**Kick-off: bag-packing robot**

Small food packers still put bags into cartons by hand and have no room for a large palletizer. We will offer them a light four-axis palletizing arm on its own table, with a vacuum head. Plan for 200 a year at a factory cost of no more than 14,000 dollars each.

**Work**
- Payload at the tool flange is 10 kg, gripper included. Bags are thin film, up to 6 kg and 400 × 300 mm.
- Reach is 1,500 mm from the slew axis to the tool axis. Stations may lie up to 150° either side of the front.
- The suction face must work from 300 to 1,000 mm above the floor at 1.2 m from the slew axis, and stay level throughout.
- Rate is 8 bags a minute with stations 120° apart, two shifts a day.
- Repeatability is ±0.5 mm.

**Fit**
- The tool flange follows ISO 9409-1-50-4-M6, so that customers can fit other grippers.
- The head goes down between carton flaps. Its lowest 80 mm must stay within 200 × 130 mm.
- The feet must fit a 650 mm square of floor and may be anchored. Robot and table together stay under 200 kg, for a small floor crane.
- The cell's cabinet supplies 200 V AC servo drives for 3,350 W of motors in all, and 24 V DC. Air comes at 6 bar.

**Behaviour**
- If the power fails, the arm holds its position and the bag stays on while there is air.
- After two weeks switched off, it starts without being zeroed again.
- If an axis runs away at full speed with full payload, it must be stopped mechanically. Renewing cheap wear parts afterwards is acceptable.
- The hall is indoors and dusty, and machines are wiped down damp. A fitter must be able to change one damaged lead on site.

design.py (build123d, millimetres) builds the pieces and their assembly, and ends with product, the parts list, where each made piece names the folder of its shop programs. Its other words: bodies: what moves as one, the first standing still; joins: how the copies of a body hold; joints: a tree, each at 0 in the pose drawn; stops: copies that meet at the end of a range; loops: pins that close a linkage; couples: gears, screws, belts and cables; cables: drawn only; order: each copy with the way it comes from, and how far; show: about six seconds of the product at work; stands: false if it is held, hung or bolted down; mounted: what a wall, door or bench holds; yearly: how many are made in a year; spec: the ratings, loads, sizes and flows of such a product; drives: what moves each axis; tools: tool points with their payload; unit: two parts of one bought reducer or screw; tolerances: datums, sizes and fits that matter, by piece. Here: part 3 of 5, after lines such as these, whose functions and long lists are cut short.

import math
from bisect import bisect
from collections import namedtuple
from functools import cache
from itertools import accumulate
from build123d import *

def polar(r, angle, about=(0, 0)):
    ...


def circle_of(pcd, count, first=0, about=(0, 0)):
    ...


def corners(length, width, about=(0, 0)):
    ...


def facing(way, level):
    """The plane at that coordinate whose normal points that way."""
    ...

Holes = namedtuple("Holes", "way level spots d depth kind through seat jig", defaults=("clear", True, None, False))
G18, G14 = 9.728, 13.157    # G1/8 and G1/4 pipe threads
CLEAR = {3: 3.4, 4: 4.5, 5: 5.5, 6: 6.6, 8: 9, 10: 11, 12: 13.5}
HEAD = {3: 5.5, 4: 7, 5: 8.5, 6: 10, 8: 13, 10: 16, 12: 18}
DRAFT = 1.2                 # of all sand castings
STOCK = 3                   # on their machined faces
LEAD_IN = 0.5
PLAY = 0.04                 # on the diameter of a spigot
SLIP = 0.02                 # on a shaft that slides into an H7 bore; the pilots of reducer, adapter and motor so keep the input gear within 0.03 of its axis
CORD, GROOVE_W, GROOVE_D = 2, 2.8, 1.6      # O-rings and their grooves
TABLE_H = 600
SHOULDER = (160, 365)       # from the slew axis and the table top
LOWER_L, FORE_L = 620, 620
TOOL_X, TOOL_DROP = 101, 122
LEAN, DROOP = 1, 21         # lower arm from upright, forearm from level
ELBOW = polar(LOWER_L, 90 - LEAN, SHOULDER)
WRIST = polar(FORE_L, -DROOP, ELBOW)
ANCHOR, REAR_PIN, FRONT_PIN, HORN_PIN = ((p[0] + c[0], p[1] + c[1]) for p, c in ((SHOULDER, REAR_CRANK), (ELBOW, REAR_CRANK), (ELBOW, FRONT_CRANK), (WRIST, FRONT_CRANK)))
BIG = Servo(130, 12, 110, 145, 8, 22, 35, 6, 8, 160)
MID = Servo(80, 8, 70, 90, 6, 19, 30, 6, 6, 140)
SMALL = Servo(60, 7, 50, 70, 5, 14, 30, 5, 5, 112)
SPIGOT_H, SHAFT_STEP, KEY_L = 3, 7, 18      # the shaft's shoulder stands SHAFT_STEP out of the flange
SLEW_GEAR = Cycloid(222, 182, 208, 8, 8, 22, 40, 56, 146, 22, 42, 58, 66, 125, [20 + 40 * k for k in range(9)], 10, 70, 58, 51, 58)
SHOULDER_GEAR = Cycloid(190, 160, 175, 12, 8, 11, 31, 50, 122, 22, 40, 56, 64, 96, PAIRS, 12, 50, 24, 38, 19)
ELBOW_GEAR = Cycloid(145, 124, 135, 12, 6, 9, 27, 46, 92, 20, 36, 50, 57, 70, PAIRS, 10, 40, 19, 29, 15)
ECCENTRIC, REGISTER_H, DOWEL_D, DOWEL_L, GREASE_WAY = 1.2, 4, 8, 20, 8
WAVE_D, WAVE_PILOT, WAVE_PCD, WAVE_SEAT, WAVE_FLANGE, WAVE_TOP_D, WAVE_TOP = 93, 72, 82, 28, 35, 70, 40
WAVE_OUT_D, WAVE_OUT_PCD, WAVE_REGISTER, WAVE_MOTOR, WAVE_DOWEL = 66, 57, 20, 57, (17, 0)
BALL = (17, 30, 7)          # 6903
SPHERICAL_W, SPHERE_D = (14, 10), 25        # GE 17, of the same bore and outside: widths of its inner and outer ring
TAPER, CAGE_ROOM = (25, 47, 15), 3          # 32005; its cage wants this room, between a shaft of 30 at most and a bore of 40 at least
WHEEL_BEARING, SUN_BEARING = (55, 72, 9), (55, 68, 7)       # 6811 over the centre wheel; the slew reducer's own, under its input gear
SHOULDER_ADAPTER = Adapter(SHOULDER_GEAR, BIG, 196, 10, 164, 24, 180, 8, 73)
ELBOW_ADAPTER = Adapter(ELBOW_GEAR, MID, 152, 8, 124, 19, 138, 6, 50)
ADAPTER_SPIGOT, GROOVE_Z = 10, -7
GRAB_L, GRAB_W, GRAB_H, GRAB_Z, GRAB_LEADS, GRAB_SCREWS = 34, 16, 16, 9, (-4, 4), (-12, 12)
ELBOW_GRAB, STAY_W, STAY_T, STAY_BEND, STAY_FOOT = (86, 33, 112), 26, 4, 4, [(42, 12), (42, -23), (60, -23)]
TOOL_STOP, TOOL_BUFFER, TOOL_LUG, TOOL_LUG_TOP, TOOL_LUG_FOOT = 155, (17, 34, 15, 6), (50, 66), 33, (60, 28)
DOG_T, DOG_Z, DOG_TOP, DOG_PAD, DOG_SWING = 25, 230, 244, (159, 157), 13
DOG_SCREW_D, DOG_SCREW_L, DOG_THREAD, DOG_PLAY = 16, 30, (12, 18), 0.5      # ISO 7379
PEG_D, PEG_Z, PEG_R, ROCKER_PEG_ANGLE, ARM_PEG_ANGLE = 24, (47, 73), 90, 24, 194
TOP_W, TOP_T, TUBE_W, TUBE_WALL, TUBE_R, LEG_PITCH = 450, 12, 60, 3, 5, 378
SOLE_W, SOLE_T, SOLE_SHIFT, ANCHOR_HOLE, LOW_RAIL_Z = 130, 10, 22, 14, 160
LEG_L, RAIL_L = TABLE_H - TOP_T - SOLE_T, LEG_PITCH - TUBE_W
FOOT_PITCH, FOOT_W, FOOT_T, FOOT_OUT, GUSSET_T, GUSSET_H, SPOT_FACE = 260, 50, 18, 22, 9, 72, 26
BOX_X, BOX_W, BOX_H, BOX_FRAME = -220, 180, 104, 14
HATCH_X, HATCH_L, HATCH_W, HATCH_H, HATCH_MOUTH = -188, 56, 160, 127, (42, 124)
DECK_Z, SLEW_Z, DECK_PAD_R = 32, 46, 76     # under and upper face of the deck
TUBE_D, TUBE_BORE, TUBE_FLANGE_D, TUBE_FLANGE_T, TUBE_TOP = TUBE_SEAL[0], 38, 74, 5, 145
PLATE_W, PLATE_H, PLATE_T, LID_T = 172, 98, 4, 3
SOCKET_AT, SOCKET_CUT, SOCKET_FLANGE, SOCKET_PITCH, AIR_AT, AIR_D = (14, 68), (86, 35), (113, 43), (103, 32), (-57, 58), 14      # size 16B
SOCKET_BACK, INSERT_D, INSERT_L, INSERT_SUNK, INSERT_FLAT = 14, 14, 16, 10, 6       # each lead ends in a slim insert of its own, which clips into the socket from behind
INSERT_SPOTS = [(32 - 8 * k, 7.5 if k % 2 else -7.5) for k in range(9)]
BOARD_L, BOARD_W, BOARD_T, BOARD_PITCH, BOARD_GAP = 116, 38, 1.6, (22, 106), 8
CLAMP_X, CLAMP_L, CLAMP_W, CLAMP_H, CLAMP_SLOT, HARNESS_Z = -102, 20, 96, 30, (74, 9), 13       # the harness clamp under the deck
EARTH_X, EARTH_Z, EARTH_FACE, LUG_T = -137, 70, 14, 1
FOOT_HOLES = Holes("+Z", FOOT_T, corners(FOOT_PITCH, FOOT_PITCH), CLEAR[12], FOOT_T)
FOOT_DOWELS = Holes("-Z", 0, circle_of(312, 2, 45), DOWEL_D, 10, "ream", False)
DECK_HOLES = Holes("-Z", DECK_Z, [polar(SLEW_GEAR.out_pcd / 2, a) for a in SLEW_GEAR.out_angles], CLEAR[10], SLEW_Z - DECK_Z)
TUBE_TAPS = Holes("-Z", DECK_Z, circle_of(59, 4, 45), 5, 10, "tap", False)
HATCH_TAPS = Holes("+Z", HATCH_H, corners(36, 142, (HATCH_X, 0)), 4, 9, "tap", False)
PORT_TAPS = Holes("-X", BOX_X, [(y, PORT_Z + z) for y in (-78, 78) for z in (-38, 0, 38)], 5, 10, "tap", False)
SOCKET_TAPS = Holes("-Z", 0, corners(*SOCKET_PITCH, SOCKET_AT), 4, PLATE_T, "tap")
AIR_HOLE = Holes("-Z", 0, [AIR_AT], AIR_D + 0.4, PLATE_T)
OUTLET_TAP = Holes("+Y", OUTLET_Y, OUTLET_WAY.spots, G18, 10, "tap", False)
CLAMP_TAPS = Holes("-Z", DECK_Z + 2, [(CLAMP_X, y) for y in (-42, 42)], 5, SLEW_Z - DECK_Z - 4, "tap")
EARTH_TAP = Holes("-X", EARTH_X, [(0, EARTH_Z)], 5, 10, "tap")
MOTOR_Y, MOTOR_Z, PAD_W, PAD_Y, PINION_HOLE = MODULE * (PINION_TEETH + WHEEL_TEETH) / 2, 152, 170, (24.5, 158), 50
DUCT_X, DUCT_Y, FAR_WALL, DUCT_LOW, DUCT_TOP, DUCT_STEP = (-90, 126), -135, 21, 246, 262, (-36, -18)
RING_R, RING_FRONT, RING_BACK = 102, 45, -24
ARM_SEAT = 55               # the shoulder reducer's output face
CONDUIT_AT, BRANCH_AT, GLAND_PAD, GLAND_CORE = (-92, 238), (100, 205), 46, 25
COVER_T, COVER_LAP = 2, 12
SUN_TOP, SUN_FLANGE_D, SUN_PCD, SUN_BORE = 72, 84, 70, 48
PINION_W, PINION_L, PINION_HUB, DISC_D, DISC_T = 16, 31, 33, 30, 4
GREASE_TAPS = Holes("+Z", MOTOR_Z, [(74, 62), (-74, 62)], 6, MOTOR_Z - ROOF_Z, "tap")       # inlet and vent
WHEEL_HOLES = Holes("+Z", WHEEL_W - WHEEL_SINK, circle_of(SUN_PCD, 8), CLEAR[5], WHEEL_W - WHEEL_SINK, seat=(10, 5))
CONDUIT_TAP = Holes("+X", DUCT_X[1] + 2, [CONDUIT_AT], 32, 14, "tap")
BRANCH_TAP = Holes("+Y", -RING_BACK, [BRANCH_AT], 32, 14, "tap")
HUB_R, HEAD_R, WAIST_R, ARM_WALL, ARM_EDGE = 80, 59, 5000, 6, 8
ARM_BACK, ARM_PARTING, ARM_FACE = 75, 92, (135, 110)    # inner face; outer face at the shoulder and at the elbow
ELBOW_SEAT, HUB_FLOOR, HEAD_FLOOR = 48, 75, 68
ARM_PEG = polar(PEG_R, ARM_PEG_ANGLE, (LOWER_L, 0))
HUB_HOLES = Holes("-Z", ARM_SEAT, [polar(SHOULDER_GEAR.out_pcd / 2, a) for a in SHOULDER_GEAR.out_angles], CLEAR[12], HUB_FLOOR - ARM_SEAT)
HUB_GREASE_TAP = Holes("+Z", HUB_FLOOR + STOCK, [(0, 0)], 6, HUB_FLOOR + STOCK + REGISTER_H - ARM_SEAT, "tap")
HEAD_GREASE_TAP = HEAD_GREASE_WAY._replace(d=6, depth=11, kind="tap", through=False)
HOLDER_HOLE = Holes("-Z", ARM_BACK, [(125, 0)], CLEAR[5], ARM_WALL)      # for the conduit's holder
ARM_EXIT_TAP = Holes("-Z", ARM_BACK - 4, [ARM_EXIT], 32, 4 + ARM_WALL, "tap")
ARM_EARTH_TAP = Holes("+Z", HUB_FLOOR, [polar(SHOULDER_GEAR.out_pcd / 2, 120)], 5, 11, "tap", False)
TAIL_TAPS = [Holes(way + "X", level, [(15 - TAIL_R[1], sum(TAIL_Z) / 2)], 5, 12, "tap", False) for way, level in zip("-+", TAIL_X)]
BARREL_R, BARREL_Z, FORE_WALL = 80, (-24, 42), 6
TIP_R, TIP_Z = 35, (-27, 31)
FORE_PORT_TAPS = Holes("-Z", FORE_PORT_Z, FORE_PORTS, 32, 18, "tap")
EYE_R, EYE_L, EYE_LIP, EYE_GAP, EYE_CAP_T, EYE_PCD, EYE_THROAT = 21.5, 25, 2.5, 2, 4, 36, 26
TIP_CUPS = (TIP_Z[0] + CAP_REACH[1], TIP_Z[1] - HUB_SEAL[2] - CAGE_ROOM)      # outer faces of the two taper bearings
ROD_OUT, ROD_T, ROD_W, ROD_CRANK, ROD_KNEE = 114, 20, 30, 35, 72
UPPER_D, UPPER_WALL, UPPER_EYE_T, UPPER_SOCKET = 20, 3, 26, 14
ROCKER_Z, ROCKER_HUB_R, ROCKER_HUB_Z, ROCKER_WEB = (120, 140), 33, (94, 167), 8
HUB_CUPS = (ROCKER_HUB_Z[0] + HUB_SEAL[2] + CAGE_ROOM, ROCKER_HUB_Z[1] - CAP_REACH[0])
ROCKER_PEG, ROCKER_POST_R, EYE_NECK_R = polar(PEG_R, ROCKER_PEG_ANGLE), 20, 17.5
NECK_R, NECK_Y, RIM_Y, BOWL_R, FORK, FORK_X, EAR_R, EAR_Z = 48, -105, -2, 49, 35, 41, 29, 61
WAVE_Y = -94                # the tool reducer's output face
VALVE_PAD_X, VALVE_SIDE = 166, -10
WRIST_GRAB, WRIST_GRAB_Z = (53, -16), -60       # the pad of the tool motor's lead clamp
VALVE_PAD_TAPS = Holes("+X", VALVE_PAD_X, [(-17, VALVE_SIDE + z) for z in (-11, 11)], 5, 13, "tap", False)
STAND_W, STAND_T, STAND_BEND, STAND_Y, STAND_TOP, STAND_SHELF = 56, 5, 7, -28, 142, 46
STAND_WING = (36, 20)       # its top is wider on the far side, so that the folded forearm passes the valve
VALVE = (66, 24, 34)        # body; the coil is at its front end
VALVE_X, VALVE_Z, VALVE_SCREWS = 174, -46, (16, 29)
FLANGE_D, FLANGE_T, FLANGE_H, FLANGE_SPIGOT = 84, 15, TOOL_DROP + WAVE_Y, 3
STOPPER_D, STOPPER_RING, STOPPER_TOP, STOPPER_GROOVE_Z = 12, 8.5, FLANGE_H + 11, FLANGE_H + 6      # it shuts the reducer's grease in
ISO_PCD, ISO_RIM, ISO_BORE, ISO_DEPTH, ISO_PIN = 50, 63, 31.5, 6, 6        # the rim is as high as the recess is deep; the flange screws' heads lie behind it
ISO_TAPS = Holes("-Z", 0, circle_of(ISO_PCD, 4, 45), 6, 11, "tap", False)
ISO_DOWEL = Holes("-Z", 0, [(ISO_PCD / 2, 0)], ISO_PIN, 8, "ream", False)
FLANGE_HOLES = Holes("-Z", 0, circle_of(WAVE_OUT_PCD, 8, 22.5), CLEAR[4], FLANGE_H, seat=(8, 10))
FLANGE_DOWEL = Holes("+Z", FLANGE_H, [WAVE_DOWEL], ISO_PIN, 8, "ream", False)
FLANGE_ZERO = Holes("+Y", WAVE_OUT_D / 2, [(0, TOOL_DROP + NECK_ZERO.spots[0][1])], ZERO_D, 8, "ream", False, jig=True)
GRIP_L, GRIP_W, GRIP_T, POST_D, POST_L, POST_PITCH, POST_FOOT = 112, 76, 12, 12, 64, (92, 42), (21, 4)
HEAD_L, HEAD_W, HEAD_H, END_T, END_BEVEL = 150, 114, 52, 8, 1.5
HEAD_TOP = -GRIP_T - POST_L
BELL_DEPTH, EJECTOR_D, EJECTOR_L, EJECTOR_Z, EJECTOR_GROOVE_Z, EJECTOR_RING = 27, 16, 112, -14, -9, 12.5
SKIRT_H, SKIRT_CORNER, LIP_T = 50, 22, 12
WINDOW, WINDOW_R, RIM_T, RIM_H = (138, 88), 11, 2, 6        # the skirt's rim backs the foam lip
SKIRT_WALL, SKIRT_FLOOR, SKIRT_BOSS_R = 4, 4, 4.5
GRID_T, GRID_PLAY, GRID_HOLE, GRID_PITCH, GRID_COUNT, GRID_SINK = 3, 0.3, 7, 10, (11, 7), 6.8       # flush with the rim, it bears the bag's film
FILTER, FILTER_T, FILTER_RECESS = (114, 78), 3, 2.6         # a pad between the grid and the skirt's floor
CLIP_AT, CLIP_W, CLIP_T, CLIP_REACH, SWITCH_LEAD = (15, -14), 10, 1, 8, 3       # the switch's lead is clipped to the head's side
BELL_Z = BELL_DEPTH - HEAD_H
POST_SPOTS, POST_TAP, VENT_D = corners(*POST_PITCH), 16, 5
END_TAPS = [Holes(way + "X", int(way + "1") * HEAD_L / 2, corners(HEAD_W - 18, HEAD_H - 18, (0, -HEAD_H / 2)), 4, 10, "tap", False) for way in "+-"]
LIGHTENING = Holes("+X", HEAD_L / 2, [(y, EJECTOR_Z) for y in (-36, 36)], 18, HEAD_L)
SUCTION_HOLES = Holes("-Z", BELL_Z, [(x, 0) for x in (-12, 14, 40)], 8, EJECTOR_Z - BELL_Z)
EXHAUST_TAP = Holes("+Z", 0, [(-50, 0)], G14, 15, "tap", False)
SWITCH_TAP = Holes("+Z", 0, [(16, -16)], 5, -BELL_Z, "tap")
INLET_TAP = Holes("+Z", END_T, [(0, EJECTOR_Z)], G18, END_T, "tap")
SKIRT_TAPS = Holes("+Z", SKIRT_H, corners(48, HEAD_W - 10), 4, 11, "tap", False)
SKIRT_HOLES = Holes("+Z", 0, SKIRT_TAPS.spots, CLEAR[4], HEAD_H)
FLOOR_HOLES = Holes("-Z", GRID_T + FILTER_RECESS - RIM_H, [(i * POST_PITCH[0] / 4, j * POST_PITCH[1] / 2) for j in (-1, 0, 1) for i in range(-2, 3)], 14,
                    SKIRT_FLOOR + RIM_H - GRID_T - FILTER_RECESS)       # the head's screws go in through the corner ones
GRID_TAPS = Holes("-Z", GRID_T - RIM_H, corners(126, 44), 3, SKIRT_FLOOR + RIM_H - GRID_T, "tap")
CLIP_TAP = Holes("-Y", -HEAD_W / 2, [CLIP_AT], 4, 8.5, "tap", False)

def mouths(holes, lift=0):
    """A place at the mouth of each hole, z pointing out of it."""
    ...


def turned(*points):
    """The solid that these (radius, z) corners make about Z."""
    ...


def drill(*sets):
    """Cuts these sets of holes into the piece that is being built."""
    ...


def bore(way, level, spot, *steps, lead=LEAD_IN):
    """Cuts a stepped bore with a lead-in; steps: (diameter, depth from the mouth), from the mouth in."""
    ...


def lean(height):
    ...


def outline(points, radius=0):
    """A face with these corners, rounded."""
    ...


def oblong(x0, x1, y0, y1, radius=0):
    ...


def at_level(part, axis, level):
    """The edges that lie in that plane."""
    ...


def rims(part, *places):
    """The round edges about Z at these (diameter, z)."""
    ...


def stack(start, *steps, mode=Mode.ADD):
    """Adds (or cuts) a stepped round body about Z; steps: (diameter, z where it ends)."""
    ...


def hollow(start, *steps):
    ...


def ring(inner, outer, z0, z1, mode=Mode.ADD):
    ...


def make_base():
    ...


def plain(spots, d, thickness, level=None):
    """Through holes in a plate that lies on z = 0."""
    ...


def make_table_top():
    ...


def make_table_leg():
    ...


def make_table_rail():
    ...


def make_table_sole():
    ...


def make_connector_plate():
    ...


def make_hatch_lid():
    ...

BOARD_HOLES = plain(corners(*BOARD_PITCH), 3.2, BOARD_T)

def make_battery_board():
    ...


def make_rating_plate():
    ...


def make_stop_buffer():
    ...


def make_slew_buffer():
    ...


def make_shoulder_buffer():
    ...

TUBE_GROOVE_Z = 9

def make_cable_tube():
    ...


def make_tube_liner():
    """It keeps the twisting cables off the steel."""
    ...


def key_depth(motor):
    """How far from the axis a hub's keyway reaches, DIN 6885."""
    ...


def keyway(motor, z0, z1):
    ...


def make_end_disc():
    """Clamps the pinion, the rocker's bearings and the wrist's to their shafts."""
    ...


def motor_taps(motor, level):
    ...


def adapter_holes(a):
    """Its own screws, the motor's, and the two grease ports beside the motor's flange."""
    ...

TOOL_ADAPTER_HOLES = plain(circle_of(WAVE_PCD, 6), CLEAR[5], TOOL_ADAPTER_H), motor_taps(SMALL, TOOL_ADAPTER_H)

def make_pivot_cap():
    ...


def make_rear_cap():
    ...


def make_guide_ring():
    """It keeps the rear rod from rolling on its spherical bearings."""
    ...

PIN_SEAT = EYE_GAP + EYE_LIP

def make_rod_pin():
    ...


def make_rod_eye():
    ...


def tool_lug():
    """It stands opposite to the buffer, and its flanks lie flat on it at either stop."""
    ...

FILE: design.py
def make_tool_flange():
    spigot, stopper = WAVE_REGISTER - PLAY, STOPPER_D - 0.1
    with BuildPart() as flange:
        stack(0, (ISO_RIM, ISO_DEPTH), (FLANGE_D, FLANGE_T), (WAVE_OUT_D, FLANGE_H), (spigot, FLANGE_H + FLANGE_SPIGOT), (stopper, STOPPER_TOP))
        hollow(0, (ISO_BORE, ISO_DEPTH))
        chamfer(rims(flange.part, (ISO_RIM, 0), (FLANGE_D, ISO_DEPTH), (ISO_BORE, 0), (WAVE_OUT_D, FLANGE_H), (spigot, FLANGE_H + FLANGE_SPIGOT), (stopper, STOPPER_TOP)), LEAD_IN)
        ring(STOPPER_D - 2 * GROOVE_D, FLANGE_D, STOPPER_GROOVE_Z, STOPPER_GROOVE_Z + GROOVE_W, Mode.SUBTRACT)
        extrude(Pos(Z=ISO_DEPTH) * oblong(-TOOL_LUG_FOOT[0], 12 - FLANGE_D / 2, -TOOL_LUG_FOOT[1] / 2, TOOL_LUG_FOOT[1] / 2, 3), FLANGE_T - ISO_DEPTH)
        extrude(Pos(Z=ISO_DEPTH) * tool_lug(), TOOL_LUG_TOP - ISO_DEPTH)
        drill(FLANGE_HOLES, ISO_TAPS, ISO_DOWEL, FLANGE_DOWEL, FLANGE_ZERO)
    return flange.part


GRIP_HOLES = Holes("+Z", 0, ISO_TAPS.spots + POST_SPOTS, CLEAR[6], GRIP_T), Holes("+Z", 0, ISO_DOWEL.spots, ISO_PIN, GRIP_T, "ream")


def make_gripper_plate():
    with BuildPart() as plate:
        extrude(oblong(-GRIP_L / 2, GRIP_L / 2, -GRIP_W / 2, GRIP_W / 2, 6), -GRIP_T)
        stack(0, (ISO_BORE - PLAY, REGISTER_H))
        chamfer(rims(plate.part, (ISO_BORE - PLAY, REGISTER_H)), LEAD_IN)
        drill(*GRIP_HOLES)
    return plate.part


POST_TAPS = Holes("+Z", POST_L, [(0, 0)], 6, POST_TAP, "tap", False), Holes("-Z", 0, [(0, 0)], 6, POST_TAP, "tap", False)


def make_gripper_post():
    with BuildPart() as post:
        stack(0, POST_FOOT, (POST_D, POST_L))
        chamfer(rims(post.part, (POST_FOOT[0], 0), (POST_D, POST_L)), LEAD_IN)
        drill(*POST_TAPS)
    return post.part


HEAD_SCREW_HOLES = Holes("+Z", 0, POST_SPOTS, CLEAR[6], -BELL_Z)
EJECTOR_HOLES = Holes("+X", HEAD_L / 2, [(0, EJECTOR_Z)], EJECTOR_D, EJECTOR_L, "ream", False, (EJECTOR_D + 5, GROOVE_D)), Holes("+X", HEAD_L / 2, [(0, EJECTOR_Z)], 12, HEAD_L - 16)


def bell_mouth(grown=0):
    length, width = WINDOW[0] / 2 + grown, WINDOW[1] / 2 + grown
    return oblong(-length, length, -width, width, WINDOW_R + grown)


def make_vacuum_head():
    """A suction bell under the bore of the ejector."""
    with BuildPart() as head:
        extrude(facing("+X", -HEAD_L / 2) * oblong(-HEAD_W / 2, HEAD_W / 2, -HEAD_H, 0), HEAD_L)
        extrude(Pos(Z=-HEAD_H) * bell_mouth(), BELL_DEPTH, mode=Mode.SUBTRACT)
        drill(*EJECTOR_HOLES, LIGHTENING, SUCTION_HOLES, EXHAUST_TAP, SWITCH_TAP, HEAD_SCREW_HOLES, SKIRT_HOLES, *END_TAPS, CLIP_TAP)
        bore("+X", HEAD_L / 2 - GROOVE_D, (0, EJECTOR_Z), (EJECTOR_D, 2 * LEAD_IN))
    return head.part


END_HOLES = plain(END_TAPS[0].spots, CLEAR[4], END_T)


def make_end_cap(*ports):
    with BuildPart() as cap:
        extrude(oblong(-HEAD_W / 2, HEAD_W / 2, -HEAD_H, 0, 3), END_T)
        chamfer(at_level(cap.part, "Z", END_T), END_BEVEL)
        drill(END_HOLES, *ports)
    return cap.part


def make_inlet_cap():
    return make_end_cap(INLET_TAP)


def skirt_side(inset=0):
    length, width = HEAD_L / 2 + END_T - inset, HEAD_W / 2 - inset
    return oblong(-length, length, -width, width, SKIRT_CORNER - inset)


def skirt_inside():
    """The wall swells round each screw."""
    with BuildSketch() as inside:
        add(skirt_side(SKIRT_WALL))
        with Locations(*SKIRT_TAPS.spots):
            Circle(SKIRT_BOSS_R, mode=Mode.SUBTRACT)
        fillet([v for v in inside.vertices() if abs(v.X) < HEAD_L / 4], WINDOW_R)
    return inside.sketch.face()


def filter_side(inset=0):
    return outline(corners(FILTER[0] - 2 * inset, FILTER[1] - 2 * inset), WINDOW_R - inset)


def make_skirt():
    """The rigid lower part of the suction bell; its floor backs the filter and the grid."""
    with BuildPart() as skirt:
        extrude(skirt_side(), SKIRT_H)
        extrude(bell_mouth(RIM_T), -RIM_H)
        extrude(Pos(Z=-RIM_H) * bell_mouth(), GRID_T, mode=Mode.SUBTRACT)
        extrude(Pos(Z=GRID_TAPS.level) * filter_side(), FILTER_RECESS, mode=Mode.SUBTRACT)
        extrude(Pos(Z=SKIRT_FLOOR) * skirt_inside(), SKIRT_H, mode=Mode.SUBTRACT)
        drill(SKIRT_TAPS, FLOOR_HOLES, GRID_TAPS)
    return skirt.part


GRID_SCREW_HOLES = Holes("-Z", 0, GRID_TAPS.spots, CLEAR[3], GRID_T)


def grid_side():
    with BuildSketch() as side:
        add(bell_mouth(-GRID_PLAY))
        with GridLocations(GRID_PITCH, GRID_PITCH, *GRID_COUNT):
            Circle(GRID_HOLE / 2, mode=Mode.SUBTRACT)
    return side.sketch.face()


def make_grid():
    with BuildPart() as grid:
        extrude(grid_side(), GRID_T)
        for spot in GRID_SCREW_HOLES.spots:
            bore("-Z", 0, spot, (CLEAR[3], GRID_T), lead=(GRID_SINK - CLEAR[3]) / 2)
    return grid.part


def make_filter():
    with BuildPart() as pad:
        extrude(filter_side(GRID_PLAY), FILTER_T)
    return pad.part


def make_lip():
    with BuildPart() as lip:
        extrude(skirt_side(2), LIP_T)
        extrude(bell_mouth(RIM_T), LIP_T, mode=Mode.SUBTRACT)
    return lip.part


STAND_L = STAND_TOP - STAND_Y
STAND_HOLES = [(y - STAND_Y, z - VALVE_SIDE) for y, z in VALVE_PAD_TAPS.spots]
SHELF_HOLES = [(VALVE_Z - VALVE_SIDE, VALVE_X + x - VALVE_PAD_X) for x in VALVE_SCREWS]


def stand_side(length):
    """The stand's outline, from its foot to that length."""
    half, (high, wide) = STAND_W / 2, STAND_WING
    return outline([(0, half), (0, -half), (STAND_L - high - wide, -half), (STAND_L - high, -half - wide), (length, -half - wide), (length, half)])


def make_valve_stand():
    with BuildPart() as stand:
        with BuildSketch(Plane.XZ):
            add(outline([(0, 0), (STAND_L, 0), (STAND_L, STAND_SHELF), (STAND_L - STAND_T, STAND_SHELF), (STAND_L - STAND_T, STAND_T), (0, STAND_T)]))
        extrude(amount=STAND_W, both=True)
        fillet(stand.edges().filter_by(Axis.Y).sort_by_distance((STAND_L, 0, 0))[0], STAND_BEND + STAND_T)
        fillet(stand.edges().filter_by(Axis.Y).sort_by_distance((STAND_L - STAND_T, 0, STAND_T))[0], STAND_BEND)
        extrude(stand_side(STAND_L), STAND_SHELF, mode=Mode.INTERSECT)
        drill(plain(STAND_HOLES, CLEAR[5], STAND_T), Holes("+X", STAND_L, SHELF_HOLES, CLEAR[4], STAND_T))
    return stand.part


# ---------------------------------------------------------------- standard parts
KEY_AF = {3: 2.5, 4: 3, 5: 4, 6: 5, 8: 6, 10: 8, 12: 10}
BUTTON = {3: (5.7, 1.65), 4: (7.6, 2.2), 5: (9.5, 2.75), 6: (10.5, 3.3), 8: (14, 4.4), 10: (17.5, 5.5)}
WASHER = {10: (10.5, 20, 2), 12: (13, 24, 2.5)}
BONDED_SEAL = (6.7, 11, 1)


def hexagon(across, z0, z1, mode=Mode.ADD):
    extrude(Pos(Z=z0) * outline(circle_of(across / math.cos(math.pi / 6), 6)), z1 - z0, mode=mode)


def shank(d, length):
    return [(0, -length), (d / 2 - 0.4, -length), (d / 2, 0.4 - length), (d / 2, 0)]


@cache
def cap_screw(d, length):
    """ISO 4762"""
    with BuildPart() as screw:
        add(turned(*shank(d, length), (HEAD[d] / 2, 0), (HEAD[d] / 2, 0.9 * d), (HEAD[d] / 2 - 0.1 * d, d), (0, d)))
        hexagon(KEY_AF[d], 0.45 * d, d, Mode.SUBTRACT)
    return screw.part


@cache
def button_screw(d, length):
    """ISO 7380"""
    r, h = BUTTON[d][0] / 2, BUTTON[d][1]
    with BuildPart() as screw:
        add(turned(*shank(d, length), (r, 0), (r, 0.15 * h), (0.88 * r, 0.5 * h), (0.5 * r, h), (0, h)))
        hexagon(0.6 * d, 0.35 * h, h, Mode.SUBTRACT)
    return screw.part


def sunk_screw(d, length):
    """ISO 10642"""
    with BuildPart() as screw:
        add(turned(*shank(d, length)[:-1], (d / 2, -0.62 * d), (1.12 * d, 0), (0, 0)))
        hexagon(2 * d / 3, -0.4 * d, 0, Mode.SUBTRACT)
    return screw.part


def foot_bolt():
    """ISO 4017 M12x80"""
    with BuildPart() as bolt:
        add(turned(*shank(12, 80), (0, 0)))
        hexagon(18, 0, 7.5)
    return bolt.part


def nut(d, across, height):
    with BuildPart() as part:
        hexagon(across, 0, height)
        hollow(0, (d, height))
    return part.part


def shoulder_screw():
    """ISO 7379; its shoulder ends on z = 0."""
    with BuildPart() as screw:
        add(turned(*shank(*DOG_THREAD), (0, 0)))
        stack(0, (DOG_SCREW_D - PLAY, DOG_SCREW_L), (24, DOG_SCREW_L + 11))
        hexagon(8, DOG_SCREW_L + 5, DOG_SCREW_L + 11, Mode.SUBTRACT)
    return screw.part


def screw_plug(d, key):
    """ISO 4026 M6x8, or DIN 906 G1/8"""
    with BuildPart() as plug:
        add(turned(*shank(d, 8), (0, 0)))
        hexagon(key, -3, 0, Mode.SUBTRACT)
    return plug.part


def sleeve(inner, outer, length):
    with BuildPart() as part:
        ring(inner, outer, 0, length)
    return part.part


def washer(d):
    """ISO 7089"""
    return sleeve(*WASHER[d])


def ball_ring(inner):
    """6903: the inner ring, or the outer one with its balls and seals."""
    with BuildPart() as part:
        ring(*((BALL[0], 21.2) if inner else (21.8, BALL[1])), 0, BALL[2])
        chamfer(rims(part.part, *((d, z) for d in BALL[:2] for z in (0, BALL[2]))), 0.3)
    return part.part


def spherical_ring(inner):
    """GE 17, ISO 12240-1: the inner ring, or the outer one with its liner and seals; the sphere's centre is the origin."""
    half = SPHERICAL_W[0 if inner else 1] / 2
    with BuildPart() as part:
        ring(*BALL[:2], -half, half)
        chamfer(part.edges().filter_by(GeomType.CIRCLE), 0.3)
        Sphere((SPHERE_D if inner else SPHERE_D + PLAY) / 2, mode=Mode.INTERSECT if inner else Mode.SUBTRACT)
    return part.part


def wheel_ring(inner):
    """6811: the inner ring, or the outer one with its balls, which are drawn as one ring"""
    with BuildPart() as part:
        ring(*((WHEEL_BEARING[0], 61) if inner else (66, WHEEL_BEARING[1])), 0, WHEEL_BEARING[2])
        with Locations((0, 0, WHEEL_BEARING[2] / 2)):
            Torus(sum(WHEEL_BEARING[:2]) / 4, 2.43 if inner else 2.4, mode=Mode.SUBTRACT if inner else Mode.ADD)
        chamfer(rims(part.part, *((d, z) for d in WHEEL_BEARING[:2] for z in (0, WHEEL_BEARING[2]))), 0.3)
    return part.part


def dowel(d, length):
    """A parallel pin: ISO 2338, or hardened, ISO 8734."""
    with BuildPart() as pin:
        stack(0, (d, length))
        chamfer(pin.edges().filter_by(GeomType.CIRCLE), LEAD_IN)
    return pin.part


def o_ring(bore):
    with BuildPart() as seal:
        Torus(bore / 2 + CORD / 2, CORD / 2)
    return seal.part


def lip_seal(shaft, outer, width):
    with BuildPart() as seal:
        a, b = shaft / 2, outer / 2
        add(turned((b, 0), (b, width), (b - 1.2, width), (b - 1.2, 1.2), (a + 1.8, 1.2), (a + 1.8, 0.85 * width), (a, 0.7 * width), (a, 0.55 * width), (a + 0.6, 0)))
    return seal.part


def taper_ring(inner):
    """32005: the cone with its rollers, or the cup, whose thick end lies on z = 0."""
    a, b, width = TAPER[0] / 2, TAPER[1] / 2, TAPER[2]
    with BuildPart() as part:
        if inner:
            add(turned((a, 0), (a + 3.5, 0), (a + 3.5, 1), (b - 4.55, 1), (b - 1.55, 12), (a + 6, 13), (a + 6, width), (a, width)))
        else:
            add(turned((b - 4.75, 0), (b, 0), (b, 11.5), (b - 1.62, 11.5)))
        chamfer(rims(part.part, *((d, z) for d in TAPER[:2] for z in (0, width))), 0.4)
    return part.part

# ---------------------------------------------------------------- servo motors: the face on z = 0, the shaft toward -z, the plugs toward +x
def barrel_of(motor, z0, z1, less=0):
    across = motor.flange - 2 - less
    extrude(Pos(Z=z0) * outline(circle_of(across / math.cos(math.pi / 8), 8, 22.5), 3), z1 - z0)


def motor_levels(motor):
    """Where the stator begins, where the brake begins, and where the encoder begins."""
    return motor.flange_t + 8, round(0.56 * motor.length), round(0.82 * motor.length)


def motor_plugs(motor, side=-1):
    """The mouths of the power plug and of the encoder plug, whose leads leave toward that side of y."""
    _, brake, encoder = motor_levels(motor)
    return (motor.flange / 2 + 9, 16 * side, (brake + encoder) / 2), (0.4 * motor.flange + 7, 12 * side, (encoder + motor.length) / 2)


def motor_groove(motor):
    return motor.spigot + 1


@cache
def motor_housing(motor):
    start, end, _ = motor_levels(motor)
    with BuildPart() as housing:
        extrude(oblong(-motor.flange / 2, motor.flange / 2, -motor.flange / 2, motor.flange / 2, 0.14 * motor.flange), motor.flange_t)
        barrel_of(motor, motor.flange_t, end)
        stack(-SPIGOT_H, (motor.spigot - SLIP, 0))
        chamfer(rims(housing.part, (motor.spigot - SLIP, -SPIGOT_H)), LEAD_IN)
        hollow(-SPIGOT_H, (motor.shaft + 3.5, 2), (2 * motor.shaft + 8, start - 4), (0.86 * motor.flange, end))
        ring(motor_groove(motor), motor_groove(motor) + 2 * GROOVE_W, 0, GROOVE_D, Mode.SUBTRACT)
        drill(plain(circle_of(motor.pcd, 4, 45), CLEAR[motor.screw], motor.flange_t))
    return housing.part


@cache
def motor_stator(motor):
    start, end, _ = motor_levels(motor)
    with BuildPart() as stator:
        ring(0.52 * motor.flange, 0.86 * motor.flange, start + 5, end - 8)
        ring(0.58 * motor.flange, 0.78 * motor.flange, start - 2, end - 1)
    return stator.part


@cache
def motor_bearing(motor):
    return sleeve(motor.shaft + 3.06, 2 * motor.shaft + 8, motor.flange_t + 2)


@cache
def motor_rotor(motor):
    """Shaft, magnets, brake disc and code disc."""
    start, end, encoder = motor_levels(motor)
    journal, disc = motor.shaft + 3, end + motor.flange_t + 5
    with BuildPart() as rotor:
        stack(-motor.shaft_l, (motor.shaft, -SHAFT_STEP), (journal, start - 3.9), (journal + 5, start + 5), (0.52 * motor.flange - 1.2, end - 8), (journal + 5, end - 0.1),
              (journal, disc), (0.62 * motor.flange, disc + 3), (9, encoder + 6), (0.45 * motor.flange, encoder + 7))
        chamfer(rims(rotor.part, (motor.shaft, -motor.shaft_l)), LEAD_IN)
        extrude(Pos(Z=2 - motor.shaft_l) * oblong(key_depth(motor) - 0.3 - motor.key, motor.shaft, -motor.key / 2, motor.key / 2), KEY_L, mode=Mode.SUBTRACT)
        hollow(-motor.shaft_l, (motor.end_screw, 2.5 * motor.end_screw - motor.shaft_l))
    return rotor.part


@cache
def motor_key(motor):
    """DIN 6885, where it lies in the shaft."""
    with BuildPart() as key:
        extrude(Pos(Z=2 - motor.shaft_l) * oblong(key_depth(motor) - 0.3 - motor.key, key_depth(motor) - 0.3, -motor.key / 2, motor.key / 2), KEY_L)
    return key.part


def plug_at(mouth, size):
    """A keyed socket with its angled plug."""
    x, y, z = mouth
    extrude(Pos(Z=z - size / 2) * oblong(x - size / 2 - 4, x + size / 2, y, -y, 2), size)


@cache
def motor_brake(motor):
    _, start, end = motor_levels(motor)
    disc = start + motor.flange_t + 5
    with BuildPart() as brake:
        barrel_of(motor, start, end)
        hollow(start, (2 * motor.shaft + 8, disc - 3), (motor.shaft + 5, disc - 0.2), (0.62 * motor.flange + 3, disc + 3.2), (12, end))
        plug_at(motor_plugs(motor)[0], 18)
    return brake.part


@cache
def motor_encoder(motor):
    *_, start = motor_levels(motor)
    with BuildPart() as encoder:
        barrel_of(motor, start, motor.length, less=0.2 * motor.flange)
        chamfer(at_level(encoder.part, "Z", motor.length), 2)
        hollow(start, (0.62 * motor.flange, motor.length - 8))
        plug_at(motor_plugs(motor)[1], 14)
    return encoder.part


# ---------------------------------------------------------------- cycloidal reducers: the output face on z = 0, the input toward +z
def crank_spots(gear):
    return circle_of(2 * gear.crank_r, 3)


def case_groove(gear):
    return (gear.flange_to + gear.case_to - GROOVE_W) / 2


def face_groove(gear):
    return gear.register + 6


def race_d(gear):
    return gear.carrier_d + 18


def case_holes(gear):
    return Holes("-Z", gear.flange_from, circle_of(gear.pcd, gear.count, 180 / gear.count), CLEAR[gear.screw], gear.flange_to - gear.flange_from)


def output_taps(gear):
    return Holes("-Z", 0, [polar(gear.out_pcd / 2, a) for a in gear.out_angles], gear.out_screw, gear.plate - 2)


def reducer_case(gear):
    with BuildPart() as case:
        stack(3, (gear.pilot - SLIP, gear.flange_from), (gear.d, gear.flange_to), (gear.pilot - SLIP, gear.case_to))
        chamfer(rims(case.part, (gear.pilot - SLIP, gear.case_to)), 1)
        hollow(3, (race_d(gear), gear.plate), (race_d(gear) - 6, gear.discs_to), (race_d(gear), gear.case_to))
        ring(gear.pilot - 2 * GROOVE_D, gear.d, case_groove(gear), case_groove(gear) + GROOVE_W, Mode.SUBTRACT)
        drill(case_holes(gear))
    return case.part


def reducer_bearing(gear):
    """One of the two angular-contact main bearings."""
    return sleeve(gear.carrier_d + 0.06, race_d(gear), 8)


def post_spots(gear):
    return circle_of(2 * gear.crank_r + 4, 3, 60)


def reducer_carrier(gear):
    with BuildPart() as carrier:
        stack(0, (gear.carrier_d, gear.plate), (gear.bore + 4, gear.discs_to), (gear.carrier_d, gear.length))
        with Locations(*post_spots(gear)):
            stack(gear.plate, (0.14 * gear.carrier_d, gear.discs_to))
        hollow(0, (gear.register, REGISTER_H + 1), (gear.bore + 0.06, gear.length))
        ring(face_groove(gear), face_groove(gear) + 2 * GROOVE_W, 0, GROOVE_D, Mode.SUBTRACT)
        with Locations(*crank_spots(gear)):
            hollow(gear.plate - 8, (12, gear.length))
        with PolarLocations(gear.register / 2, 3, 90):
            hollow(REGISTER_H, (GREASE_WAY, gear.plate))
        drill(output_taps(gear), Holes("-Z", 0, [(gear.out_pcd / 2, 0)], DOWEL_D, DOWEL_L / 2))
    return carrier.part


SUN_BEARING_Z = REGISTER_H + 3


def slew_carrier():
    with BuildPart() as carrier:
        add(reducer_carrier(SLEW_GEAR))
        hollow(SUN_BEARING_Z, (SUN_BEARING[1], SUN_BEARING_Z + SUN_BEARING[2]))
    return carrier.part


def disc_t(gear):
    return (gear.discs_to - gear.plate) / 2


def reducer_disc(gear):
    """A cycloid disc; its lobes are not drawn"""
    with BuildPart() as disc:
        stack(0.5, (race_d(gear) - 6.4 - 2 * ECCENTRIC, disc_t(gear) - 0.5))
        hollow(0, (gear.bore + 5 + 2 * ECCENTRIC, disc_t(gear)))
        with Locations(*post_spots(gear)):
            hollow(0, (0.14 * gear.carrier_d + 1 + 2 * ECCENTRIC, disc_t(gear)))
        with Locations(*crank_spots(gear)):
            hollow(0, (18, disc_t(gear)))
    return disc.part


def reducer_crank(gear):
    """A crankshaft with its two eccentrics and its spur gear."""
    with BuildPart() as crank:
        stack(gear.plate - 8, (12, gear.length + 1), (2 * gear.crank_r - gear.sun_d - 0.6, gear.gears_to))
        for k, side in enumerate((1, -1)):
            with Locations((side * ECCENTRIC, 0)):
                stack(gear.plate + k * disc_t(gear), (18, gear.plate + (k + 1) * disc_t(gear)))
    return crank.part


def input_gear(gear, motor, face):
    """It sits on the motor's shaft; face: the motor's, in the reducer's coordinates."""
    end = face - motor.shaft_l
    with BuildPart() as part:
        stack(gear.length - 2, (gear.sun_d, gear.gears_to + 0.5), (motor.shaft + 14, face - SHAFT_STEP - 1))
        hollow(0, (CLEAR[motor.end_screw], end), (motor.shaft + 0.02, face))
        keyway(motor, end, face)
    return part.part


def sun_gear():
    """The slew reducer's hollow input; it runs in the reducer's own bearing and, by the centre wheel, in the turntable's."""
    gear = SLEW_GEAR
    with BuildPart() as sun:
        stack(SUN_BEARING_Z, (SUN_BEARING[0] - 0.06, SUN_BEARING_Z + SUN_BEARING[2] + 0.05), (gear.bore - 1, gear.length + 1), (gear.sun_d, gear.gears_to + 0.5), (SUN_FLANGE_D, SUN_TOP))
        hollow(0, (SUN_BORE, SUN_TOP))
        drill(Holes("+Z", SUN_TOP, WHEEL_HOLES.spots, 5, SUN_TOP - gear.gears_to))
    return sun.part


# ---------------------------------------------------------------- strain wave reducer, size 20
WAVE_CUP, WAVE_NECK, WAVE_HUB_Z, WAVE_GROOVE_Z = 51, 8, WAVE_MOTOR - SMALL.shaft_l - 4, WAVE_FLANGE + 1.2      # it is greased for life


def wave_case():
    with BuildPart() as case:
        stack(WAVE_NECK + 1, (WAVE_PILOT - PLAY, WAVE_SEAT), (WAVE_D, WAVE_FLANGE), (WAVE_TOP_D, WAVE_TOP))
        chamfer(rims(case.part, (WAVE_PILOT - PLAY, WAVE_NECK + 1)), LEAD_IN)
        hollow(0, (WAVE_CUP + 13, WAVE_NECK + 10), (WAVE_CUP + 5, WAVE_SEAT), (WAVE_CUP + 0.2, WAVE_TOP))
        ring(WAVE_TOP_D - 2 * GROOVE_D, WAVE_D, WAVE_GROOVE_Z, WAVE_GROOVE_Z + GROOVE_W, Mode.SUBTRACT)
        drill(plain(TOOL_ADAPTER_HOLES[0].spots, CLEAR[5], WAVE_FLANGE - WAVE_SEAT, WAVE_FLANGE))
    return case.part


def wave_flexspline():
    """The output flange with its flexible cup."""
    with BuildPart() as output:
        stack(0, (WAVE_OUT_D, WAVE_NECK), (WAVE_CUP, WAVE_TOP - 2))
        hollow(0, (WAVE_REGISTER, 4), (STOPPER_D, WAVE_NECK + 7), (WAVE_CUP - 1.6, WAVE_TOP))
        chamfer(rims(output.part, (STOPPER_D, 4)), LEAD_IN)
        drill(Holes("-Z", 0, FLANGE_HOLES.spots, 4, WAVE_NECK - 0.5), Holes("-Z", 0, [WAVE_DOWEL], ISO_PIN, 6))
    return output.part


def wave_generator():
    with BuildPart() as generator:
        stack(WAVE_HUB_Z, (24, WAVE_SEAT), (WAVE_CUP - 1.7, WAVE_TOP - 2), (24, WAVE_MOTOR - SHAFT_STEP - 1))
        hollow(0, (CLEAR[5], WAVE_HUB_Z + 4), (SMALL.shaft + 0.02, WAVE_MOTOR))
        keyway(SMALL, WAVE_HUB_Z + 4, WAVE_MOTOR)
    return generator.part


# ---------------------------------------------------------------- connectors and pneumatics
GLAND_L, HOOD_Z, HOOD_GLAND = 22, (30, 104), 80


def gland():
    """M32 x 1.5, in two halves that close round the cables, drawn shut as one"""
    with BuildPart() as part:
        stack(-8, (32, 0), (35, GLAND_L))
        chamfer(rims(part.part, (35, GLAND_L)), 3)
        hexagon(36, 0, 6)
        hollow(-8, (GLAND_CORE, GLAND_L))
    return part.part


def blanking_plug():
    with BuildPart() as plug:
        stack(-8, (32, 0), (37, 3))
        hexagon(10, -3, 3, Mode.SUBTRACT)
    return plug.part


def harness_clamp():
    """Two halves with foam jaws, drawn shut as one block"""
    with BuildPart() as clamp:
        extrude(oblong(-CLAMP_L / 2, CLAMP_L / 2, -CLAMP_W / 2, CLAMP_W / 2, 4), -CLAMP_H)
        with BuildSketch(facing("+X", -CLAMP_L / 2)):
            with Locations((0, HARNESS_Z - CLAMP_TAPS.level)):
                SlotOverall(*CLAMP_SLOT)
        extrude(amount=CLAMP_L, mode=Mode.SUBTRACT)
        drill(Holes("+Z", 0, [(0, y) for _, y in CLAMP_TAPS.spots], CLEAR[5], CLAMP_H))
    return clamp.part


def lead_clamp(*leads):
    """Two halves with a rubber insert for leads of these diameters, drawn shut as one block"""
    with BuildPart() as clamp:
        extrude(outline(corners(GRAB_L, GRAB_W), 3), GRAB_H)
        drill(plain([(x, 0) for x in GRAB_SCREWS], CLEAR[4], GRAB_H), *(Holes("+Y", GRAB_W / 2, [(x, GRAB_Z)], d, GRAB_W) for x, d in zip(GRAB_LEADS, leads)))
    return clamp.part


CLIP_EYE = Pos(0, CLIP_REACH, SWITCH_LEAD / 2 + CLIP_T + 0.2) * Rot(0, 90, 0)


def lead_clip():
    """P-clip for one lead, which runs along x."""
    with BuildPart() as clip:
        extrude(oblong(-CLIP_W / 2, CLIP_W / 2, -CLIP_W / 2, CLIP_REACH), CLIP_T)
        with Locations(CLIP_EYE):
            ring(SWITCH_LEAD, SWITCH_LEAD + 2 * CLIP_T, -CLIP_W / 2, CLIP_W / 2)
        drill(plain([(0, 0)], CLEAR[4], CLIP_T))
    return clip.part


CONDUIT_D, HOLDER_H = 28, 22


def conduit_holder():
    """It grips the end of the corrugated conduit, and is screwed down by its foot."""
    with BuildPart() as holder:
        extrude(oblong(-8, 8, -10, 10, 2), HOLDER_H)
        with Locations(Pos(Z=HOLDER_H) * Rot(0, 90, 0)):
            stack(-8, (CONDUIT_D + 5, 8))
            hollow(-8, (CONDUIT_D, 8))
        drill(Holes("-Z", 0, [(0, 0)], 5, 7))
    return holder.part


LUG_BARREL, LOCK_WASHER = Pos(6, 0, 1.5) * Rot(0, 60, 0), (5.3, 10, 0.6)


def earth_lug():
    """Ring terminal M5; its barrel points to +x."""
    with BuildPart() as lug:
        ring(5.3, 10, 0, LUG_T)
        extrude(oblong(4, 6.5, -2, 2), LUG_T)
        with Locations(LUG_BARREL):
            stack(0, (2, 3), (5, 11))
    return lug.part


@cache
def lead_insert():
    """The crimp contacts of one lead, in a sleeve that a flat keys."""
    with BuildPart() as insert:
        stack(-INSERT_L, (INSERT_D, INSERT_SUNK))
        chamfer(insert.edges().filter_by(GeomType.CIRCLE), LEAD_IN)
        split(bisect_by=facing("-Y", INSERT_FLAT))
    return insert.part


def socket():
    """Heavy-duty bulkhead housing, size 16B, with its frame for the inserts and two locking levers."""
    (length, width), (cut_l, cut_w), insert = SOCKET_FLANGE, SOCKET_CUT, lead_insert()
    with BuildPart() as part:
        extrude(oblong(-length / 2, length / 2, -width / 2, width / 2, 4), 4)
        extrude(oblong(-46, 46, 1 - width / 2, width / 2 - 1, 5), HOOD_Z[0])
        extrude(oblong(1 - cut_l / 2, cut_l / 2 - 1, 1 - cut_w / 2, cut_w / 2 - 1, 3), -SOCKET_BACK)
        with Locations(*((*spot, -SOCKET_BACK) for spot in INSERT_SPOTS)):
            add(insert, mode=Mode.SUBTRACT)
        for x in (-26, 26):
            extrude(Pos(x, 0, 14) * oblong(-7, 7, -width / 2 - 3, width / 2 + 3, 2), HOOD_Z[0] - 15)
        drill(plain(corners(*SOCKET_PITCH), CLEAR[4], 4))
    return part.part


def hood():
    with BuildPart() as part:
        extrude(Pos(Z=HOOD_Z[0]) * oblong(-46, 46, -SOCKET_FLANGE[1] / 2, SOCKET_FLANGE[1] / 2, 5), HOOD_Z[1] - HOOD_Z[0])
        chamfer(at_level(part.part, "Z", HOOD_Z[1]), 3)
        with Locations(Pos(0, 0, HOOD_GLAND) * Rot(90, 0, 0)):
            stack(0, (38, 34), (33, 56))
    return part.part


def air_union():
    """Push-in bulkhead union for 8 mm tube, M14 x 1."""
    with BuildPart() as union:
        stack(-16, (AIR_D, 0), (15, 18))
        hexagon(17, 0, 5)
        hollow(-16, (8, -6), (6, 8), (8, 18))
    return union.part


COIL_L, COIL_AXIS = 42, Pos(VALVE[0] / 2, 0, VALVE[2] / 2) * Rot(0, 90, 0)
VALVE_ELBOW = 15            # inlet and outlet are swivelling push-in elbows
VALVE_PORTS = [Pos(x, 0, VALVE[2] + VALVE_ELBOW) * Rot(Z=turn) * Rot(0, 90, 0) for x, turn in ((-4, 110), (20, 0))]
COIL_PLUG = (VALVE[0] / 2 + COIL_L / 2, VALVE[1] / 2 + 14, VALVE[2] / 2)


def valve_body():
    length, width, height = VALVE
    with BuildPart() as body:
        extrude(oblong(-length / 2, length / 2, -width / 2, width / 2, 2), height)
        with Locations(Pos(-length / 2, 0, height / 2) * Rot(0, -90, 0)):
            stack(0, (14, 5), (11, 16))     # the exhaust's filter
        with Locations(*(Pos(port.position) for port in VALVE_PORTS)):
            stack(-VALVE_ELBOW, (15, 8))
        with Locations(*VALVE_PORTS):
            stack(0, (14, 14))
            hollow(8, (8, 14))
        with Locations(COIL_AXIS):
            stack(0, (9, COIL_L), (16, COIL_L + 6))
        drill(Holes("-Z", 0, [(x, 0) for x in VALVE_SCREWS], 4, 10))
    return body.part


def valve_coil():
    length, width, height = VALVE
    with BuildPart() as coil:
        extrude(Pos(Z=1) * oblong(length / 2, length / 2 + COIL_L, -width / 2 - 1, width / 2 + 1, 3), height - 2)
        extrude(Pos(Z=5) * oblong(COIL_PLUG[0] - 14, COIL_PLUG[0] + 14, 6, COIL_PLUG[1] + 8, 3), height - 10)
        with Locations(COIL_AXIS):
            hollow(0, (9, COIL_L))
    return coil.part


def ejector():
    """Cartridge with a nozzle, suction ports and a diffuser; the air enters at z = 0, and an O-ring parts it from the vacuum."""
    with BuildPart() as cartridge:
        stack(-EJECTOR_L, (EJECTOR_D - 0.05, -EJECTOR_L + 10), (11, -14), (EJECTOR_D - 0.05, 0))
        hollow(-EJECTOR_L, (8, -60), (5, -18), (2, -12), (8, 0))
        ring(EJECTOR_D - 2 * GROOVE_D, EJECTOR_D, EJECTOR_GROOVE_Z, EJECTOR_GROOVE_Z + GROOVE_W, Mode.SUBTRACT)
        drill(Holes("+X", 6, [(0, z) for z in (-24, -50, -76)], 4, 12))
    return cartridge.part


def air_fitting():
    with BuildPart() as fitting:
        stack(-7, (G18, 0), (13, 22))
        hexagon(14, 0, 8)
        hollow(-7, (6, 6), (8, 22))
    return fitting.part


def silencer():
    with BuildPart() as part:
        stack(-8, (G14, 0), (14, 16))
        hexagon(16, 0, 3)
        hollow(-8, (9, 14))
        drill(*(Holes("+" + way, 8, [(0, 9)], 5.5, 16) for way in "XY"))
    return part.part


def vacuum_switch():
    with BuildPart() as switch:
        stack(-5, (5, 0), (10, 4), (14, 26))
        chamfer(rims(switch.part, (14, 26)), 1)
    return switch.part


# ---------------------------------------------------------------- where the links stand
FLIP, HALF, QUARTER, UPRIGHT = Rot(180, 0, 0), Rot(Z=180), Rot(Z=90), Rot(-90, 0, 0)
DECK = Pos(Z=TABLE_H)
SIDE = DECK * Rot(90, 0, 0)
ARM = SIDE * Pos(*SHOULDER) * Rot(Z=90 - LEAN)
ROCK = SIDE * Pos(*ELBOW)
FORE = ROCK * Rot(Z=-DROOP)
HAND = SIDE * Pos(*WRIST)
REAR = SIDE * Pos(*ANCHOR, ROD_OUT - ROD_T) * Rot(Z=90 - LEAN)
UPPER = SIDE * Pos(*FRONT_PIN, ROD_OUT - UPPER_EYE_T / 2) * Rot(Z=-DROOP)
WAVE = HAND * Pos(TOOL_X, WAVE_Y) * UPRIGHT
TOOL = WAVE * Pos(Z=-FLANGE_H)
GRIP = TOOL * Pos(Z=HEAD_TOP)
SIDES = [Rot(Z=90 * k) for k in range(4)]

PORT = DECK * facing("+X", BOX_X - PLATE_T).location
SOCKET = PORT * Pos(*SOCKET_AT) * Rot(0, 180, 0)
INSERTS = [SOCKET * Pos(*spot, -SOCKET_BACK) for spot in INSERT_SPOTS]
BOARD = DECK * Pos(HATCH_X, 0, HATCH_H + LID_T - BOARD_GAP) * FLIP
LABEL_X, LABEL_Z, COVER_LABEL = -178, 70, (28, 223)
LABELS = [DECK * Pos(LABEL_X, lean(LABEL_Z + STOCK) - BOX_W / 2 - 2, LABEL_Z) * Rot(90 - DRAFT, 0, 0), SIDE * Pos(*COVER_LABEL, COVER_T - DUCT_Y)]
STAND = HAND * Plane((VALVE_PAD_X, STAND_Y, VALVE_SIDE), x_dir=(0, 1, 0), z_dir=(1, 0, 0)).location
VALVE_AT = HAND * Pos(VALVE_X, STAND_TOP, VALVE_Z) * UPRIGHT
HEAD_END = facing("+X", HEAD_L / 2).location
HEAD_ENDS = [GRIP * HEAD_END, GRIP * HALF * HEAD_END]


def seats(frame, holes, lift=0):
    """Where screws bear that go into these holes through so much metal."""
    return [frame * at for at in mouths(holes, lift)]


# The drives, from the base out: slew, shoulder, elbow, tool.
AXES = ["Slew", "Shoulder", "Elbow", "Tool"]
GEARS, SERVOS, ADAPTERS = [SLEW_GEAR, SHOULDER_GEAR, ELBOW_GEAR], [BIG, BIG, MID, SMALL], [SHOULDER_ADAPTER, ELBOW_ADAPTER]
CASE = [DECK * Pos(Z=SLEW_Z), SIDE * Pos(*SHOULDER, ARM_SEAT) * FLIP, FORE * Pos(Z=ELBOW_SEAT) * FLIP]
CARRIER = [CASE[0], ARM * Pos(Z=ARM_SEAT) * FLIP, ARM * Pos(LOWER_L, 0, ELBOW_SEAT) * FLIP]
ELBOW_PLUGS = Rot(Z=60)     # they point down
ADAPTER = [SIDE * Pos(*SHOULDER, RING_BACK) * FLIP, FORE * Pos(Z=BARREL_Z[0]) * FLIP * ELBOW_PLUGS, WAVE * QUARTER * Pos(Z=WAVE_FLANGE)]
MOTOR_FACE = [None, ARM_SEAT - RING_BACK + SHOULDER_ADAPTER.height, ELBOW_SEAT - BARREL_Z[0] + ELBOW_ADAPTER.height, WAVE_MOTOR]
INPUT = [None, CASE[1] * HALF, CASE[2] * ELBOW_PLUGS, WAVE * QUARTER]
MOTOR = [DECK * Pos(0, MOTOR_Y, MOTOR_Z)] + [INPUT[k] * Pos(Z=MOTOR_FACE[k]) for k in (1, 2, 3)]
ROTOR = [MOTOR[0] * Rot(Z=-90), *MOTOR[1:]]
PINION = ROTOR[0] * Pos(Z=-SHAFT_STEP - PINION_L)
WHEEL = CASE[0] * Pos(Z=SUN_TOP)

# The four rod pivots: on the rod's face, z into the eye. Bracket, rocker (rear, front), horn.
PIVOTS = [SIDE * Pos(*ANCHOR, ROD_OUT - ROD_T) * Rot(0, 180, 0), SIDE * Pos(*REAR_PIN, ROD_OUT), SIDE * Pos(*FRONT_PIN, ROD_OUT), SIDE * Pos(*HORN_PIN, ROD_OUT - UPPER_EYE_T) * Rot(0, 180, 0)]
PIVOT_BEARINGS = [at * Pos(Z=PIN_SEAT + k * BALL[2]) for at in PIVOTS[2:] for k in (0, 1)]
SPHERES = [at * Pos(Z=PIN_SEAT + SPHERICAL_W[0] / 2) for at in PIVOTS[:2]]
PIVOT_CAPS = [at * Pos(Z=EYE_GAP + EYE_L) for at in PIVOTS]
TIP = FORE * Pos(X=FORE_L)
TAPERS = [ROCK * Pos(Z=HUB_CUPS[0]), ROCK * Pos(Z=HUB_CUPS[1]) * FLIP, TIP * Pos(Z=TIP_CUPS[1]) * FLIP, TIP * Pos(Z=TIP_CUPS[0])]
HUB_CAP, TIP_RING = ROCK * Pos(Z=ROCKER_HUB_Z[1]), TIP * Pos(Z=TIP_Z[0]) * FLIP
END_DISCS = [PINION * FLIP, ROCK * Pos(Z=HUB_CUPS[1]), HAND * Pos(Z=-EAR_Z) * FLIP]
PEGS = [ARM * Pos(*ARM_PEG, PEG_Z[0]), ROCK * Pos(*ROCKER_PEG, PEG_Z[0])]
DOG_SEATS = [SIDE * Pos(*DOG_PAD) * turn * Pos(Z=DOG_T / 2) for turn in (FLIP, Rot())]
TAIL_SEATS = [seats(ARM, taps)[0] for taps in TAIL_TAPS]
EARTHS = [seats(DECK, EARTH_TAP)[0], seats(ARM, ARM_EARTH_TAP)[0] * Rot(Z=55)]
HOLDER = ARM * Pos(*HOLDER_HOLE.spots[0], ARM_BACK + ARM_WALL)
STUB = ARM * Pos(LOWER_L, 0, HEAD_FLOOR)
HUB_SEATS = seats(ARM, HUB_HOLES._replace(way="+Z", level=HUB_FLOOR))
HEAD_SEATS = [GRIP * Pos(*spot, BELL_Z) * FLIP for spot in POST_SPOTS]
FORE_GLANDS = seats(FORE, FORE_PORT_TAPS)
ELBOW_CLAMP, WRIST_CLAMP = MOTOR[2] * Plane(ELBOW_GRAB, x_dir=(0, 0, 1), z_dir=(0, 1, 0)).location, HAND * Pos(*WRIST_GRAB, WRIST_GRAB_Z) * Rot(0, 180, 0)
SKIRT, CLIP = GRIP * Pos(Z=-HEAD_H - SKIRT_H), seats(GRIP, CLIP_TAP)[0]
GREASE_PORTS = seats(DECK, GREASE_TAPS) + [at for frame, a in zip(ADAPTER, ADAPTERS) for at in seats(frame, adapter_holes(a)[2])] + seats(ARM, HUB_GREASE_TAP) + seats(ARM, HEAD_GREASE_TAP, -1)
GLANDS = seats(DECK, BRANCH_TAP) + seats(DECK, CONDUIT_TAP) + seats(ARM, ARM_EXIT_TAP) + FORE_GLANDS[::2]


def motor_bearings(k):
    return [MOTOR[k] * Pos(Z=z) for z in (2, motor_levels(SERVOS[k])[1])]


def motor_screws(k):
    return seats(MOTOR[k], motor_taps(SERVOS[k], 0), SERVOS[k].flange_t)


def main_bearings(k):
    return [CASE[k] * Pos(Z=z) for z in (GEARS[k].plate - 8, GEARS[k].discs_to)]


def discs(k):
    return [CARRIER[k] * Pos(side * ECCENTRIC, 0, GEARS[k].plate + n * disc_t(GEARS[k])) for n, side in enumerate((1, -1))]


def cranks(k):
    return [CARRIER[k] * Pos(*spot) for spot in crank_spots(GEARS[k])]


def case_seal(k):
    return CASE[k] * Pos(Z=case_groove(GEARS[k]) + GROOVE_W / 2)


def case_screws(k):
    return seats(CASE[k], case_holes(GEARS[k]))


FACE_SEAL, ADAPTER_SEAL = Pos(Z=GROOVE_D / 2), Pos(Z=GROOVE_Z + GROOVE_W / 2)

if __name__ == "__main__":
    leg, rail, sole, buffer, label, end_disc = make_table_leg(), make_table_rail(), make_table_sole(), make_stop_buffer(), make_rating_plate(), make_end_disc()
    pin, pivot_cap, rod_eye, post, slew_buffer, shoulder_buffer = make_rod_pin(), make_pivot_cap(), make_rod_eye(), make_gripper_post(), make_slew_buffer(), make_shoulder_buffer()

    rear_cap, guide_ring = make_rear_cap(), make_guide_ring()
    assembly = Compound(children=[
        Pos(Z=TABLE_H - TOP_T) * make_table_top(),  # Table top-1
        *[side * Pos(-LEG_PITCH / 2, -LEG_PITCH / 2, SOLE_T) * leg for side in SIDES],  # Table leg
        *[side * Pos(-RAIL_L / 2, -LEG_PITCH / 2, z) * Rot(0, 90, 0) * rail for z in (LOW_RAIL_Z, TABLE_H - TOP_T - TUBE_W / 2) for side in SIDES],  # Table rail
        *[side * HALF * Pos(LEG_PITCH / 2 + SOLE_SHIFT, LEG_PITCH / 2 + SOLE_SHIFT) * sole for side in SIDES],  # Table sole
        *[at * FLIP * foot_bolt() for at in seats(DECK, FOOT_HOLES, -FOOT_T - TOP_T)],  # Foot bolt
        *[at * washer(12) for at in seats(DECK, FOOT_HOLES)],  # Foot washer
        *[at * nut(12, 18, 10.8) for at in seats(DECK, FOOT_HOLES, WASHER[12][2])],  # Foot nut
        *[DECK * Pos(*spot, -TOP_T) * dowel(DOWEL_D, DOWEL_L) for spot in FOOT_DOWELS.spots],  # Foot dowel

        DECK * make_base(),  # Base-1
        seats(DECK, OUTLET_TAP)[0] * screw_plug(G18, 5),  # Drain plug-1
        PORT * make_connector_plate(),  # Connector plate-1
        *[at * button_screw(5, 12) for at in seats(DECK, PORT_TAPS, PLATE_T)],  # Plate screw
        SOCKET * socket(),  # Socket-1
        SOCKET * hood(),  # Hood-1
        *[at * lead_insert() for at in INSERTS],  # Lead insert
        *[at * cap_screw(4, 8) for at in seats(PORT, SOCKET_TAPS, 4)],  # Socket screw
        seats(PORT, AIR_HOLE)[0] * air_union(),  # Air union-1
        PORT * Pos(*AIR_AT, PLATE_T) * Rot(Z=30) * nut(AIR_D, 21, 7),  # Union nut-1
        *[at * earth_lug() for at in EARTHS],  # Earth lug
        *[at * Pos(Z=LUG_T) * sleeve(*LOCK_WASHER) for at in EARTHS],  # Toothed washer
        *[at * Pos(Z=LUG_T + LOCK_WASHER[2]) * button_screw(5, 10) for at in EARTHS],  # Earth screw
        DECK * Pos(CLAMP_X, 0, CLAMP_TAPS.level) * harness_clamp(),  # Harness clamp-1
        *[at * button_screw(5, 40) for at in seats(DECK, CLAMP_TAPS, CLAMP_H)],  # Clamp screw
        DECK * Pos(Z=HATCH_H) * make_hatch_lid(),  # Hatch lid-1
        *[at * button_screw(4, 10) for at in seats(DECK, HATCH_TAPS, LID_T)],  # Hatch screw
        BOARD * make_battery_board(),  # Battery board-1
        *[BOARD * Pos(*spot, -BOARD_GAP) * sleeve(3, 4.2, BOARD_GAP) for spot in BOARD_HOLES.spots],  # Standoff
        *[BOARD * Pos(*spot, BOARD_T) * button_screw(3, 6) for spot in BOARD_HOLES.spots],  # Board screw
        *[at * label for at in LABELS],  # Rating plate
        DECK * Pos(Z=DECK_Z) * make_cable_tube(),  # Cable tube-1
        DECK * Pos(Z=DECK_Z) * make_tube_liner(),  # Tube liner-1
        DECK * Pos(Z=DECK_Z + TUBE_GROOVE_Z + GROOVE_W / 2) * o_ring(TUBE_D - 2 * CORD),  # Tube O-ring-1
        *[at * cap_screw(5, 12) for at in seats(DECK, TUBE_TAPS, TUBE_FLANGE_T)],  # Tube screw
        *[at * cap_screw(10, 30) for at in seats(DECK, DECK_HOLES)],  # Deck screw
        *[at * Pos(gear.out_pcd / 2, 0, -DOWEL_L / 2) * dowel(DOWEL_D, DOWEL_L) for at, gear in zip(CARRIER, GEARS)],  # Carrier dowel

        CASE[0] * reducer_case(SLEW_GEAR),  # Slew case-1
        CARRIER[0] * slew_carrier(),  # Slew carrier-1
        *[at * reducer_bearing(SLEW_GEAR) for at in main_bearings(0)],  # Slew main bearing
        *[at * reducer_disc(SLEW_GEAR) for at in discs(0)],  # Slew disc
        *[at * reducer_crank(SLEW_GEAR) for at in cranks(0)],  # Slew crank
        CASE[0] * sun_gear(),  # Slew input gear-1
        CASE[0] * Pos(Z=SUN_BEARING_Z) * sleeve(*SUN_BEARING),  # Slew input bearing-1
        case_seal(0) * o_ring(SLEW_GEAR.pilot - 2 * CORD),  # Slew case seal-1
        CARRIER[0] * FACE_SEAL * o_ring(face_groove(SLEW_GEAR) + 1),  # Slew face seal-1
        *[at * cap_screw(8, 30) for at in case_screws(0)],  # Slew case screw
